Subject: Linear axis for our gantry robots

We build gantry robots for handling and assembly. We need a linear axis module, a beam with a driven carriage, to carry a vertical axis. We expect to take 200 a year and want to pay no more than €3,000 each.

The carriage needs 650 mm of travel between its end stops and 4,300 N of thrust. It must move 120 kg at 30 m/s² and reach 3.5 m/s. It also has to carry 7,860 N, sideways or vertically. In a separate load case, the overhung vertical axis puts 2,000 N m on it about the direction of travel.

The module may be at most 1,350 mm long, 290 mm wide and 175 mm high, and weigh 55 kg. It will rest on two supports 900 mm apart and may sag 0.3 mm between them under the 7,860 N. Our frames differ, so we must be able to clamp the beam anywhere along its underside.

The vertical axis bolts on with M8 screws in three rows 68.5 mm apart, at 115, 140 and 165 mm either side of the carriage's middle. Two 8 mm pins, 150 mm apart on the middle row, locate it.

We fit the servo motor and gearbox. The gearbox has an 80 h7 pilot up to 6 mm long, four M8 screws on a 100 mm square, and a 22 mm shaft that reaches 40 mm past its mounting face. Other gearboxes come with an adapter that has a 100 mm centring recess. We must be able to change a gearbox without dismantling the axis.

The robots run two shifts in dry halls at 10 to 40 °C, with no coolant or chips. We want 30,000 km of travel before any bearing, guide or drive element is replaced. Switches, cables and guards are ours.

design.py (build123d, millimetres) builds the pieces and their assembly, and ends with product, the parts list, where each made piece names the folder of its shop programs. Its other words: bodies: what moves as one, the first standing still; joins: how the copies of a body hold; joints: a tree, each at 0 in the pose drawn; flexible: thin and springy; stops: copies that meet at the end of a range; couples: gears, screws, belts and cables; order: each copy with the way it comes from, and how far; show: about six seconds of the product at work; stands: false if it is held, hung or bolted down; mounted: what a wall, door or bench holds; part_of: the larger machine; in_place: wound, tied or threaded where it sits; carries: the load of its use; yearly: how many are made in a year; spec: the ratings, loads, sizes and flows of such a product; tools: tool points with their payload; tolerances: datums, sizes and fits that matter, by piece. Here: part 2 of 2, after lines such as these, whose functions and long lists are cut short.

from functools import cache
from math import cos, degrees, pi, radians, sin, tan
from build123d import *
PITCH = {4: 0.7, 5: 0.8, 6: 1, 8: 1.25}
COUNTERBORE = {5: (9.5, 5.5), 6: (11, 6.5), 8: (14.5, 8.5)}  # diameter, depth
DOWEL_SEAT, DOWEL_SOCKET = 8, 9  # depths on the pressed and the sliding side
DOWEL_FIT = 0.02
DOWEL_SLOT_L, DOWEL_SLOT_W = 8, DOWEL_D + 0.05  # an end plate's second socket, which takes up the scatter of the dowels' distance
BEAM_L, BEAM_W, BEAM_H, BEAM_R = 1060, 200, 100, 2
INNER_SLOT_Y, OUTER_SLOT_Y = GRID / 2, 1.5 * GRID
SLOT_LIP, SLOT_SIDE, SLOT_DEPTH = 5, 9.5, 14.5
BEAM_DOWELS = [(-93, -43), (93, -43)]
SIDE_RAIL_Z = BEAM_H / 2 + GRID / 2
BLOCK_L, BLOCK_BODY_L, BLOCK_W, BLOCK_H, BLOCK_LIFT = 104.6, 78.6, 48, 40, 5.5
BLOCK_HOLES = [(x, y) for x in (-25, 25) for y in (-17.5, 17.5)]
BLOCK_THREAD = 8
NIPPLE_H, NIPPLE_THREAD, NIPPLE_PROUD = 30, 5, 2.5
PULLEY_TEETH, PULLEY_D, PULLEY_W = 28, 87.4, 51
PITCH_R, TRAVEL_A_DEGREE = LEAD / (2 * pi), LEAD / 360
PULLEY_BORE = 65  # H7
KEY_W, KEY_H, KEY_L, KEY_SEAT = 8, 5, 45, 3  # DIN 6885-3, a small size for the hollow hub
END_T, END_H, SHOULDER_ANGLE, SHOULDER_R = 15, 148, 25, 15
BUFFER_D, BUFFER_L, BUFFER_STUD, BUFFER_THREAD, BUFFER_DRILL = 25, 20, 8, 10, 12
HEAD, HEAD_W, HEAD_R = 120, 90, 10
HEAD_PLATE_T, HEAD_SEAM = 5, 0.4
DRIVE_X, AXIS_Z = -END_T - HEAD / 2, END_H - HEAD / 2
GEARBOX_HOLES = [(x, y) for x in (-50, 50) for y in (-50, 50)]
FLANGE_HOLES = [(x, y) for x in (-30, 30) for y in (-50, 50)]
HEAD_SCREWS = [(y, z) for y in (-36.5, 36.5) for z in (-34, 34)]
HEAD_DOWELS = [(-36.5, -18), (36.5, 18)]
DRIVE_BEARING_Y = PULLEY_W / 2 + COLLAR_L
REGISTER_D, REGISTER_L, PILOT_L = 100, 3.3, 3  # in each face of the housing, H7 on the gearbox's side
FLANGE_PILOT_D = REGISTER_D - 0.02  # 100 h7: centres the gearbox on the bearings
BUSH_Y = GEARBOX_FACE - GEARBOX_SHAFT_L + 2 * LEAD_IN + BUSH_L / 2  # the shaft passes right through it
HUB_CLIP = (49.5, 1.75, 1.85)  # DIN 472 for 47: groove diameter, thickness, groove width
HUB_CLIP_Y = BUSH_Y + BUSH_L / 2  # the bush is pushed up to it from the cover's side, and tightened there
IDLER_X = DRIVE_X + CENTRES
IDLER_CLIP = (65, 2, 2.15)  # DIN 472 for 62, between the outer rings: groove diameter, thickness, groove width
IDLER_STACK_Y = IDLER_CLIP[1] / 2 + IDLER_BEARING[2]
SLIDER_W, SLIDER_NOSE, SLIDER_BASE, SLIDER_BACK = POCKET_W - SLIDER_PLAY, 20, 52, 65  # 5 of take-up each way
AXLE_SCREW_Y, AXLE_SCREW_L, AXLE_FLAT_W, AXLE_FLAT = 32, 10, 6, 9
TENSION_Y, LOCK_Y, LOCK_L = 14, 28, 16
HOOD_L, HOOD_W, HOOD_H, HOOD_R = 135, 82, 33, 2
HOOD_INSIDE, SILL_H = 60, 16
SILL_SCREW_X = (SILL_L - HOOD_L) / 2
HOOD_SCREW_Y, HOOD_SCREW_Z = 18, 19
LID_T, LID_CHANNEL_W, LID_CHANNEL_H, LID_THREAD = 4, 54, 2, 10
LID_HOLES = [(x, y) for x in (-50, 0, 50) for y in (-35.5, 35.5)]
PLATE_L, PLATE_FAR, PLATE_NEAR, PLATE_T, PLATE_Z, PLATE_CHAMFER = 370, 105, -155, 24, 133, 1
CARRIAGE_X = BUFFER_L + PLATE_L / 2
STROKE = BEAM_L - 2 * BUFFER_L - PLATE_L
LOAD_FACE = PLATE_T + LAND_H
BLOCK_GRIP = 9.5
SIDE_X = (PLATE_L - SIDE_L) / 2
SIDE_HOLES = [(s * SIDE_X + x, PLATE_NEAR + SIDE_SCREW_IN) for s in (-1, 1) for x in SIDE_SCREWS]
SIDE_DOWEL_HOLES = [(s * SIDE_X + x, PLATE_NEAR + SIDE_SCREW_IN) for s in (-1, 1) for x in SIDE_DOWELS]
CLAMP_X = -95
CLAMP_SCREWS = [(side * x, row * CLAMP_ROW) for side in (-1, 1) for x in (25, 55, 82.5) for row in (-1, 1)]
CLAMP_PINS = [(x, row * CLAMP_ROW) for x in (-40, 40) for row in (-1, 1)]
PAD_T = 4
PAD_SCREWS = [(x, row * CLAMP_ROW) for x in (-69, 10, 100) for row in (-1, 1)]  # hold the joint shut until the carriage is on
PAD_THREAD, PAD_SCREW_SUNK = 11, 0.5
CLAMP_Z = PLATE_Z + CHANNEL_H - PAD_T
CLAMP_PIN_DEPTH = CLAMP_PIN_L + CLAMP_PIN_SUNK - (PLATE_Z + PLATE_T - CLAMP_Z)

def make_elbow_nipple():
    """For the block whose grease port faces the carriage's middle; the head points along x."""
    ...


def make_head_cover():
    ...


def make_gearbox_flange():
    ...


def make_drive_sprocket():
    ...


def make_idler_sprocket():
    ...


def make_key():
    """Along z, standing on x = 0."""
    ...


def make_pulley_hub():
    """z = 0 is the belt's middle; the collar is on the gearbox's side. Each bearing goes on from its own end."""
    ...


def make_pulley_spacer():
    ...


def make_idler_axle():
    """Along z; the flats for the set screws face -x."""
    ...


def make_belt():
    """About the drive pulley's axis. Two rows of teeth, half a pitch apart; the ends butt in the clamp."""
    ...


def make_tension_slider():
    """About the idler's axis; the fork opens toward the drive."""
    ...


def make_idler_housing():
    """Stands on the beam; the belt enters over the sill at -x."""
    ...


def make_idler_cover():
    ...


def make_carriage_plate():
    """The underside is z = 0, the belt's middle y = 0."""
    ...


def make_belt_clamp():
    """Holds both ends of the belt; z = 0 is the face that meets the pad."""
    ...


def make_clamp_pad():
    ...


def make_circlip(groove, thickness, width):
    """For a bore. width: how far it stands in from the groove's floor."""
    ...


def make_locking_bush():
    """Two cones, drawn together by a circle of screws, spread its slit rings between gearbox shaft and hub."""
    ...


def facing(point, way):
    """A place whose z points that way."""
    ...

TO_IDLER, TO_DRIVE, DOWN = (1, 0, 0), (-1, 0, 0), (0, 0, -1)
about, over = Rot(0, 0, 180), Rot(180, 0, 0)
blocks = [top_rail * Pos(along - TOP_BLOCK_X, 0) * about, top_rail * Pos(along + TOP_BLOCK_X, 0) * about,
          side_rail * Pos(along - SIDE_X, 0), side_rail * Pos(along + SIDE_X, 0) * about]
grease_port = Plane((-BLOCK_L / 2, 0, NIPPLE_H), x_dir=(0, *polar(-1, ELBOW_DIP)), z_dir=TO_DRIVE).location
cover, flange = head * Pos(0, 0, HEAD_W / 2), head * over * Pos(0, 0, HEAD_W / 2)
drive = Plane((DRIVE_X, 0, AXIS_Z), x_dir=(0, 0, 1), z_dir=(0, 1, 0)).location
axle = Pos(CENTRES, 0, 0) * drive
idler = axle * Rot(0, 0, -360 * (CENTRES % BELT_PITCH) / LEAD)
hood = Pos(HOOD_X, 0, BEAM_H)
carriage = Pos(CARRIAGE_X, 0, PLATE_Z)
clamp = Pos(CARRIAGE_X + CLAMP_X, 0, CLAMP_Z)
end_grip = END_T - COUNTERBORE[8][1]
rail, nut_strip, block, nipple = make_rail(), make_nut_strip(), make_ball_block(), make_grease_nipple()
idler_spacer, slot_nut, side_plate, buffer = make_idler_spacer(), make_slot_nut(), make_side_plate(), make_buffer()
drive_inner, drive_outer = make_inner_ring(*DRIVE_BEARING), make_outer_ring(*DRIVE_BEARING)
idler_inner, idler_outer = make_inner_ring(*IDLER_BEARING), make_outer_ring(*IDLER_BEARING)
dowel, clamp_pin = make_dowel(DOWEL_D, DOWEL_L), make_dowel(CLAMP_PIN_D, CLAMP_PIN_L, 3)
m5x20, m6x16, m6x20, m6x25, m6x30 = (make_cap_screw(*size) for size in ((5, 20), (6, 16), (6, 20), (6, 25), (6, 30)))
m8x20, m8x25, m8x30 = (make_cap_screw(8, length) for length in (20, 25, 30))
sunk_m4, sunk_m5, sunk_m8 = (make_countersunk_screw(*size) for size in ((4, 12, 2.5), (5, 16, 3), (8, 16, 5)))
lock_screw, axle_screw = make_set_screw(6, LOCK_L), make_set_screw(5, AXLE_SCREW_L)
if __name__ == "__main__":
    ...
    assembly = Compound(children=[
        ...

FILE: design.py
        *[facing((end_grip - END_T, y, AXIS_Z + z), TO_IDLER) * m8x20 for y, z in HEAD_SCREWS],  # Head screw
        *[facing((-END_T - DOWEL_SEAT, y, AXIS_Z + z), TO_IDLER) * dowel for y, z in HEAD_DOWELS],  # Head dowel
        cover * make_head_cover(),  # Head cover-1
        *[cover * Pos(x, y, HEAD_PLATE_T) * sunk_m8 for x, y in GEARBOX_HOLES],  # Head cover screw
        flange * make_gearbox_flange(),  # Gearbox flange-1
        *[flange * Pos(x, y, HEAD_PLATE_T) * sunk_m5 for x, y in FLANGE_HOLES],  # Flange screw
        drive * make_pulley_hub(),  # Pulley hub-1
        drive * make_drive_sprocket(),  # Drive sprocket-1
        drive * Pos(PULLEY_BORE / 2 - KEY_SEAT, 0) * make_key(),  # Key-1
        drive * over * Pos(0, 0, PULLEY_W / 2) * make_pulley_spacer(),  # Pulley spacer-1
        *[place * Pos(0, 0, DRIVE_BEARING_Y) * drive_inner for place in (drive, drive * over)],  # Drive bearing inner
        *[place * Pos(0, 0, DRIVE_BEARING_Y) * drive_outer for place in (drive, drive * over)],  # Drive bearing outer
        drive * Pos(0, 0, HUB_CLIP_Y) * make_circlip(*HUB_CLIP[:2], 4.4),  # Hub circlip-1
        drive * Pos(0, 0, BUSH_Y) * make_locking_bush(),  # Locking bush-1
        Pos(DRIVE_X, 0, AXIS_Z) * make_belt(),  # Belt-1

        idler * make_idler_sprocket(),  # Idler sprocket-1
        *[place * Pos(0, 0, IDLER_CLIP[1] / 2) * idler_inner for place in (axle, axle * over)],  # Idler bearing inner
        *[place * Pos(0, 0, IDLER_CLIP[1] / 2) * idler_outer for place in (axle, axle * over)],  # Idler bearing outer
        axle * Pos(0, 0, -IDLER_CLIP[1] / 2) * make_circlip(*IDLER_CLIP[:2], 5.5),  # Idler circlip-1
        *[place * Pos(0, 0, IDLER_STACK_Y) * idler_spacer for place in (axle, axle * over)],  # Idler spacer
        axle * make_idler_axle(),  # Idler axle-1
        Pos(IDLER_X, 0, AXIS_Z) * make_tension_slider(),  # Tension slider-1
        *[facing((IDLER_X, y, AXIS_Z - AXLE_FLAT - AXLE_SCREW_L), DOWN) * axle_screw for y in (-AXLE_SCREW_Y, AXLE_SCREW_Y)],  # Axle set screw
        *[facing((BEAM_L + end_grip, y, AXIS_Z), TO_IDLER) * m8x20 for y in (-TENSION_Y, TENSION_Y)],  # Tension screw
        *[facing((IDLER_X + SLIDER_BACK + LOCK_L, y, AXIS_Z), TO_IDLER) * lock_screw for y in (-LOCK_Y, LOCK_Y)],  # Lock screw
        hood * make_idler_housing(),  # Idler housing-1
        *[hood * Pos(SILL_SCREW_X, y, -SLOT_LIP) * slot_nut for y in (-INNER_SLOT_Y, INNER_SLOT_Y)],  # Slot nut
        *[hood * Pos(SILL_SCREW_X, y, SILL_H - COUNTERBORE[5][1]) * m5x20 for y in (-INNER_SLOT_Y, INNER_SLOT_Y)],  # Sill screw
        *[facing((BEAM_L + END_T - COUNTERBORE[6][1], y, BEAM_H + HOOD_SCREW_Z), TO_IDLER) * m6x20 for y in (-HOOD_SCREW_Y, HOOD_SCREW_Y)],  # Idler housing screw
        hood * Pos(0, 0, HOOD_H) * make_idler_cover(),  # Idler cover-1
        *[hood * Pos(x, y, HOOD_H + LID_T) * sunk_m4 for x, y in LID_HOLES],  # Idler cover screw

        *[place * block for place in blocks],  # Ball block
        blocks[0] * grease_port * make_elbow_nipple(),  # Elbow nipple-1
        *[place * grease_port * nipple for place in blocks[1:]],  # Grease nipple
        *[place * Pos(x, y, BLOCK_H + BLOCK_GRIP) * m6x16 for place in blocks for x, y in BLOCK_HOLES],  # Block screw
        carriage * make_carriage_plate(),  # Carriage plate-1
        *[Pos(CARRIAGE_X + x, PLATE_NEAR, SIDE_RAIL_Z) * side_plate for x in (-SIDE_X, SIDE_X)],  # Side plate
        *[carriage * Pos(x, y, PLATE_T - COUNTERBORE[8][1]) * m8x30 for x, y in SIDE_HOLES],  # Side plate screw
        *[carriage * Pos(x, y, -DOWEL_SEAT) * dowel for x, y in SIDE_DOWEL_HOLES],  # Side plate dowel
        clamp * make_belt_clamp(),  # Belt clamp-1
        clamp * make_clamp_pad(),  # Clamp pad-1
        *[clamp * Pos(x, y, PAD_T - PAD_SCREW_SUNK) * sunk_m4 for x, y in PAD_SCREWS],  # Pad screw
        *[clamp * Pos(x, y, -CLAMP_PIN_DEPTH) * clamp_pin for x, y in CLAMP_PINS],  # Clamp dowel
        *[carriage * Pos(CLAMP_X + x, y, PLATE_T - COUNTERBORE[6][1]) * m6x30 for x, y in CLAMP_SCREWS],  # Clamp screw
    ])


def copies(name, first, last):
    return [f"{name}-{k}" for k in range(first, last + 1)]


def made(folder, material, finish):
    return {"folder": folder, "material": material, "finish": finish}


def thread(male, pitch, start, end):
    return {"male": male, "d": 6, "pitch": pitch, "from": start, "to": end}


def slot_flanks(depth):
    y, z = BEAM_DOWELS[1]
    return [{"at": [y, BEAM_H / 2 + z + side * DOWEL_SLOT_W / 2, depth], "place": DOWEL_FIT} for side in (-1, 1)]


def put(names, way, travel):
    return {"put": [names] if isinstance(names, str) else names, "from": way, "travel": travel}


ALUMINIUM, STEEL = "aluminium 6061-T6", "steel C45"
DARK, NATURAL, BLACK, ZINC = "#747488 anodised aluminium", "#b4b6b4 anodised aluminium", "blackened steel", "zinc steel"
GUIDE = "linear ball guide size 25: rail HGR25 x 1058 with two blocks HGH25HA and E2 oil tanks"
BEARING_6012 = "ball bearing 6012-2RS C4 60 x 95 x 18, C 30.7 kN"
BEARING_3206 = "double-row ball bearing 3206-2RS C3 30 x 62 x 23.8, C 30 kN"
SPROCKET = "timing belt sprocket Eagle 10M, 28 helical offset teeth, 51 wide, finish-bored "
IDLER_END, DRIVE_END, FAR, NEAR, ABOVE, BELOW = [1, 0, 0], [-1, 0, 0], [0, 1, 0], [0, -1, 0], [0, 0, 1], [0, 0, -1]

# The axis is sold bare: gearbox, motor, brake, encoder, switches and their cables are the installer's,
# and so is the guard round the open belt and the carriage. Belt tension is 2400 N a strand, and 4300 N for full thrust;
# the pulley bearings' rated life is then over 500,000 and 95,000 km.
product = {
    "name": "Belt-driven linear axis 100 x 200, rails at 90 degrees, 650 mm stroke",
    "yearly": 200,
    "pieces": {
        "Beam": made("beam", "aluminium 6063-T6", NATURAL),
        "Nut strip": made("nut_strip", STEEL, ZINC),
        "Drive end plate": made("drive_end_plate", ALUMINIUM, DARK),
        "Idler end plate": made("idler_end_plate", ALUMINIUM, DARK),
        "Drive housing": made("drive_housing", ALUMINIUM, DARK),
        "Head cover": made("head_cover", ALUMINIUM, DARK),
        "Gearbox flange": made("gearbox_flange", ALUMINIUM, DARK),
        "Pulley hub": made("pulley_hub", STEEL, BLACK),
        "Pulley spacer": made("pulley_spacer", STEEL, BLACK),
        "Idler spacer": made("idler_spacer", STEEL, BLACK),
        "Idler axle": made("idler_axle", STEEL, BLACK),
        "Tension slider": made("tension_slider", STEEL, BLACK),
        "Idler housing": made("idler_housing", ALUMINIUM, DARK),
        "Idler cover": made("idler_cover", ALUMINIUM, DARK),
        "Slot nut": made("slot_nut", STEEL, ZINC),
        "Carriage plate": made("carriage_plate", ALUMINIUM, DARK),
        "Side plate": made("side_plate", ALUMINIUM, DARK),
        "Belt clamp": made("belt_clamp", ALUMINIUM, NATURAL),
        "Clamp pad": made("clamp_pad", "aluminium 5052-H32", "aluminium"),
        "Rail": {"bought": GUIDE, "material": "steel", "finish": "steel", "grams": 3400},
        "Ball block": {"bought": GUIDE, "material": "steel", "finish": "#8a8a88 steel", "grams": 720, "threads": [
            *[thread(False, 1, [x, y, BLOCK_H], [x, y, BLOCK_H - BLOCK_THREAD]) for x, y in BLOCK_HOLES],
            thread(False, 0.75, [-BLOCK_L / 2, 0, NIPPLE_H], [NIPPLE_THREAD + 2 - BLOCK_L / 2, 0, NIPPLE_H])]},
        "Grease nipple": {"bought": "funnel grease nipple M6 x 0.75", "material": "steel", "finish": BLACK, "grams": 1.2,
                          "threads": [thread(True, 0.75, [0, 0, 0], [0, 0, -NIPPLE_THREAD])]},
        "Elbow nipple": {"bought": "angled grease nipple DIN 71412 C M6 x 0.75", "material": "steel", "finish": ZINC,
                         "threads": [thread(True, 0.75, [0, 0, 0], [0, 0, -NIPPLE_THREAD])]},
        "Belt": {"bought": "timing belt Eagle 10M x 50, helical offset teeth at 30 degrees, polyurethane with steel cords, 2410 long",
                 "material": "TPU", "finish": "#27487f rubber", "grams": 720},
        "Buffer": {"bought": "rubber buffer 25 x 20 with stud M6 x 8", "material": "rubber NR", "finish": "#3b3533 rubber", "grams": 20,
                   "threads": [thread(True, 1, [0, 0, 0], [0, 0, -BUFFER_STUD])]},
        "Drive sprocket": {"bought": SPROCKET + "65 H7 with keyway", "material": "steel", "finish": BLACK, "grams": 840},
        "Idler sprocket": {"bought": SPROCKET + "62 N7 with ring groove", "material": "steel", "finish": BLACK, "grams": 960},
        "Drive bearing inner": {"bought": BEARING_6012, "material": "steel", "finish": "steel", "grams": 140},
        "Drive bearing outer": {"bought": BEARING_6012, "material": "steel", "finish": "steel", "grams": 280},
        "Idler bearing inner": {"bought": BEARING_3206, "material": "steel", "finish": "steel", "grams": 90},
        "Idler bearing outer": {"bought": BEARING_3206, "material": "steel", "finish": "steel", "grams": 200},
        "Locking bush": {"bought": "keyless locking bush 22 x 47 x 20, 300 N m", "material": "steel", "finish": "steel", "grams": 210},
        "Key": {"bought": "parallel key DIN 6885-3 A 8 x 5 x 45", "material": "steel", "finish": "steel"},
        "Hub circlip": {"bought": "circlip DIN 472 47 x 1.75", "material": "spring steel", "finish": BLACK, "flexible": True},
        "Idler circlip": {"bought": "circlip DIN 472 62 x 2", "material": "spring steel", "finish": BLACK, "flexible": True},
        "Rail screw": {"bought": "ISO4762 M6x25", "finish": BLACK},
        "Block screw": {"bought": "ISO4762 M6x16", "finish": BLACK},
        "Clamp screw": {"bought": "ISO4762 M6x30", "finish": ZINC},
        "Side plate screw": {"bought": "ISO4762 M8x30", "finish": ZINC},
        "End plate screw": {"bought": "ISO4762 M8x25", "finish": ZINC},
        "Tension screw": {"bought": "ISO4762 M8x20", "finish": ZINC},
        "Head screw": {"bought": "ISO4762 M8x20", "finish": ZINC},
        "Idler housing screw": {"bought": "ISO4762 M6x20", "finish": ZINC},
        "Sill screw": {"bought": "ISO4762 M5x20", "finish": BLACK},
        "Head cover screw": {"bought": "countersunk socket screw DIN 7991 M8 x 16", "material": "steel", "finish": ZINC,
                             "threads": [{**thread(True, PITCH[8], [0, 0, -4], [0, 0, -16]), "d": 8}]},
        "Flange screw": {"bought": "ISO10642 M5x16", "finish": ZINC},
        "Idler cover screw": {"bought": "ISO10642 M4x12", "finish": ZINC},
        "Pad screw": {"bought": "ISO10642 M4x12", "finish": ZINC},
        "Lock screw": {"bought": "ISO4026 M6x16", "finish": BLACK},
        "Axle set screw": {"bought": "ISO4026 M5x10", "finish": BLACK},
        "Beam dowel": {"bought": "ISO2338 6x16"},
        "Head dowel": {"bought": "ISO2338 6x16"},
        "Side plate dowel": {"bought": "ISO2338 6x16"},
        "Clamp dowel": {"bought": "dowel pin DIN 7979 D 5 x 30 with puller thread", "material": "steel", "finish": BLACK},
    },
    "bodies": {
        "frame": ["Beam-1"],  # with the tension slider, which its screws set and lock
        "carriage": ["Carriage plate-1", "Belt clamp-1", "Clamp pad-1", *copies("Pad screw", 1, 6), *copies("Clamp screw", 1, 12),
                     *copies("Clamp dowel", 1, 4), *copies("Side plate", 1, 2), *copies("Side plate screw", 1, 6), *copies("Side plate dowel", 1, 4),
                     *copies("Ball block", 1, 4), "Elbow nipple-1", *copies("Grease nipple", 1, 3), *copies("Block screw", 1, 16)],
        "drive pulley": ["Pulley hub-1", "Drive sprocket-1", "Key-1", "Pulley spacer-1", *copies("Drive bearing inner", 1, 2), "Hub circlip-1", "Locking bush-1"],
        "idler pulley": ["Idler sprocket-1", *copies("Idler bearing outer", 1, 2), "Idler circlip-1"],
    },
    "joins": [
        *[[pin, "Beam-1", "press"] for pin in copies("Beam dowel", 1, 4)],
        *[[pin, "Drive housing-1", "press"] for pin in copies("Head dowel", 1, 2)],
        *[[f"Side plate dowel-{k}", f"Side plate-{(k + 1) // 2}", "press"] for k in range(1, 5)],
        *[[pin, "Belt clamp-1", "press"] for pin in copies("Clamp dowel", 1, 4)],
        *[[ring, "Pulley hub-1", "press"] for ring in ("Drive sprocket-1", *copies("Drive bearing inner", 1, 2))],
        *[[ring, "Idler sprocket-1", "press"] for ring in copies("Idler bearing outer", 1, 2)],
        *[[ring, "Drive housing-1", "press"] for ring in copies("Drive bearing outer", 1, 2)],  # a transition fit between cover and flange
        ["Locking bush-1", "Pulley hub-1", "clamp"],  # it spreads in the bore, and is tightened once the gearbox shaft is in
    ],
    "joints": [
        {"name": "travel", "type": "slide", "on": "frame", "moves": "carriage", "at": [CARRIAGE_X, 0, CLAMP_Z], "axis": IDLER_END, "range": [0, STROKE]},
        {"name": "drive", "type": "hinge", "on": "frame", "moves": "drive pulley", "at": [DRIVE_X, 0, AXIS_Z], "axis": FAR,
         "range": [0, STROKE / TRAVEL_A_DEGREE]},
        {"name": "idler", "type": "hinge", "on": "frame", "moves": "idler pulley", "at": [IDLER_X, 0, AXIS_Z], "axis": FAR},
    ],
    "stops": [  # two buffers act at each end; one is named
        {"joint": "travel", "at": 0, "between": ["Carriage plate-1", "Buffer-1"]},
        {"joint": "travel", "at": STROKE, "between": ["Carriage plate-1", "Buffer-3"]},
    ],
    "couples": [
        {"follows": "travel", "drive": "drive", "ratio": TRAVEL_A_DEGREE, "between": ["Belt clamp-1", "Drive sprocket-1"], "belt": "Belt-1"},
        {"follows": "idler", "drive": "drive", "ratio": 1, "between": ["Idler sprocket-1", "Drive sprocket-1"], "belt": "Belt-1"},
    ],
    "tools": [{"on": "Carriage plate-1", "at": [CARRIAGE_X, 0, PLATE_Z + LOAD_FACE], "payload_kg": 133}],
    "carries": [{"on": ["Carriage plate-1"], "newtons": 7860}],
    "order": [
        {"put": ["Beam-1"]},
        put(copies("Nut strip", 1, 2), DRIVE_END, BEAM_L + 10),
        put(copies("Slot nut", 1, 2), IDLER_END, 160),
        put(copies("Beam dowel", 1, 2), DRIVE_END, 20),
        put(copies("Beam dowel", 3, 4), IDLER_END, 20),
        put("Rail-1", ABOVE, 40),
        put(copies("Rail screw", 1, 18), ABOVE, 40),  # the master is held against its seat's flank and tightened from the middle outward
        put("Rail-2", NEAR, 40),
        put(copies("Rail screw", 19, 36), NEAR, 40),  # snug, until the carriage has set this rail
        put(["Ball block-2", "Ball block-4"], DRIVE_END, 410),
        put(["Grease nipple-1", "Grease nipple-3"], IDLER_END, 15),
        {"group": "block", "steps": [{"put": ["Ball block-1"]}, put("Elbow nipple-1", IDLER_END, 15)]},  # the elbow has no room to turn over the rail
        put("@block", DRIVE_END, 160),
        put("Ball block-3", DRIVE_END, 160),
        put("Grease nipple-2", DRIVE_END, 15),
        {"group": "idler", "steps": [
            {"put": ["Idler sprocket-1"]},
            put("Idler circlip-1", FAR, 40),
            put(["Idler bearing inner-1", "Idler bearing outer-1"], FAR, 40),
            put(["Idler bearing inner-2", "Idler bearing outer-2"], NEAR, 40),
            put("Idler spacer-1", FAR, 40),
            put("Idler spacer-2", NEAR, 40)]},
        {"group": "tensioner", "steps": [
            {"put": ["Tension slider-1"]},
            put("@idler", DRIVE_END, 80),
            put("Idler axle-1", NEAR, 90),
            put(copies("Axle set screw", 1, 2), BELOW, 40)]},
        put("@tensioner", ABOVE, 100),
        put("Idler housing-1", ABOVE, 60),
        put(copies("Sill screw", 1, 2), ABOVE, 60),
        {"group": "idler end", "steps": [{"put": ["Idler end plate-1"]}, put(copies("Buffer", 3, 4), DRIVE_END, 20)]},
        put("@idler end", IDLER_END, 50),
        put([*copies("End plate screw", 5, 8), *copies("Idler housing screw", 1, 2), *copies("Tension screw", 1, 2)], IDLER_END, 50),
        {"group": "pulley", "steps": [
            {"put": ["Pulley hub-1"]},
            put("Hub circlip-1", FAR, 20),
            put("Key-1", ABOVE, 30),
            put("Drive sprocket-1", NEAR, 80),
            put("Pulley spacer-1", NEAR, 30),
            put(["Drive bearing inner-1", "Drive bearing outer-1"], FAR, 30),
            put("Locking bush-1", NEAR, 90)]},
        {"group": "head", "steps": [
            {"put": ["Drive housing-1"]},
            put("@pulley", FAR, 110),
            put("Gearbox flange-1", FAR, 20),
            put(copies("Flange screw", 1, 4), FAR, 30),
            put(["Drive bearing inner-2", "Drive bearing outer-2"], NEAR, 40),
            put("Head cover-1", NEAR, 20),
            put(copies("Head cover screw", 1, 4), NEAR, 30),
            put(copies("Head dowel", 1, 2), IDLER_END, 20),
            put("Drive end plate-1", IDLER_END, 30),
            put(copies("Head screw", 1, 4), IDLER_END, 40),
            put(copies("Buffer", 1, 2), IDLER_END, 20)]},
        put("@head", DRIVE_END, 60),
        put(copies("End plate screw", 1, 4), DRIVE_END, 50),
        {"group": "clamp", "steps": [{"put": ["Belt clamp-1"]}, put(copies("Clamp dowel", 1, 4), ABOVE, 20)]},
        put("@clamp", ABOVE, 70),  # the belt is joined in the open; the carriage plate then goes over the pins
        {"put": ["Belt-1"], "in_place": "threaded"},
        put("Clamp pad-1", ABOVE, 40),
        put(copies("Pad screw", 1, 6), ABOVE, 30),
        put(copies("Side plate", 1, 2), NEAR, 40),
        put(copies("Block screw", 9, 16), NEAR, 30),
        put(copies("Side plate dowel", 1, 4), ABOVE, 20),
        put("Carriage plate-1", ABOVE, 50),
        put([*copies("Block screw", 1, 8), *copies("Side plate screw", 1, 6)], ABOVE, 50),  # top blocks first, against their shoulder; the M8 to 22 N m
        put(copies("Clamp screw", 1, 12), ABOVE, 50),  # the carriage then runs its stroke, and the side rail is tightened beside it
        put(copies("Lock screw", 1, 2), IDLER_END, 30),
        put("Idler cover-1", ABOVE, 30),
        put(copies("Idler cover screw", 1, 6), ABOVE, 30),
    ],
    "show": [{"move": {"drive": station / TRAVEL_A_DEGREE}, "seconds": seconds} for station, seconds in ((STROKE, 2), (200, 1.5), (450, 1), (0, 1.5))],
    "spec": {
        "size": [HEAD + 2 * END_T + BEAM_L, PLATE_FAR - PLATE_NEAR, PLATE_Z + LOAD_FACE],
        "grams": 30200 + 26.6 * STROKE,
        "mates": [["Carriage plate-1", "M8"], ["Drive housing-1", "holes 100"]],
        "work": [{"drive": "drive", "by": "motor", "out": "travel", "travel": STROKE, "newtons": 4300}],
        "loads": [{"on": "Carriage plate-1", "newtons": 7860, "way": FAR}, {"joint": "drive", "newton_metres": 192},
                  {"on": "Idler axle-1", "newtons": 11500, "way": DRIVE_END}],  # both strands at full tension and thrust
    },
    "tolerances": {  # the flange's pilot about the middle of its band, and the flanks of each dowel slot
        "Gearbox flange": {"features": [{"at": [FLANGE_PILOT_D / 2, 0, -PILOT_L / 2], "size": "js7"}]},
        "Drive end plate": {"features": slot_flanks(END_T - DOWEL_SOCKET / 2)},
        "Idler end plate": {"features": slot_flanks(DOWEL_SOCKET / 2)},
    },
    "stands": False,
    "mounted": ["Beam-1"],
    "part_of": "gantry robot",
}
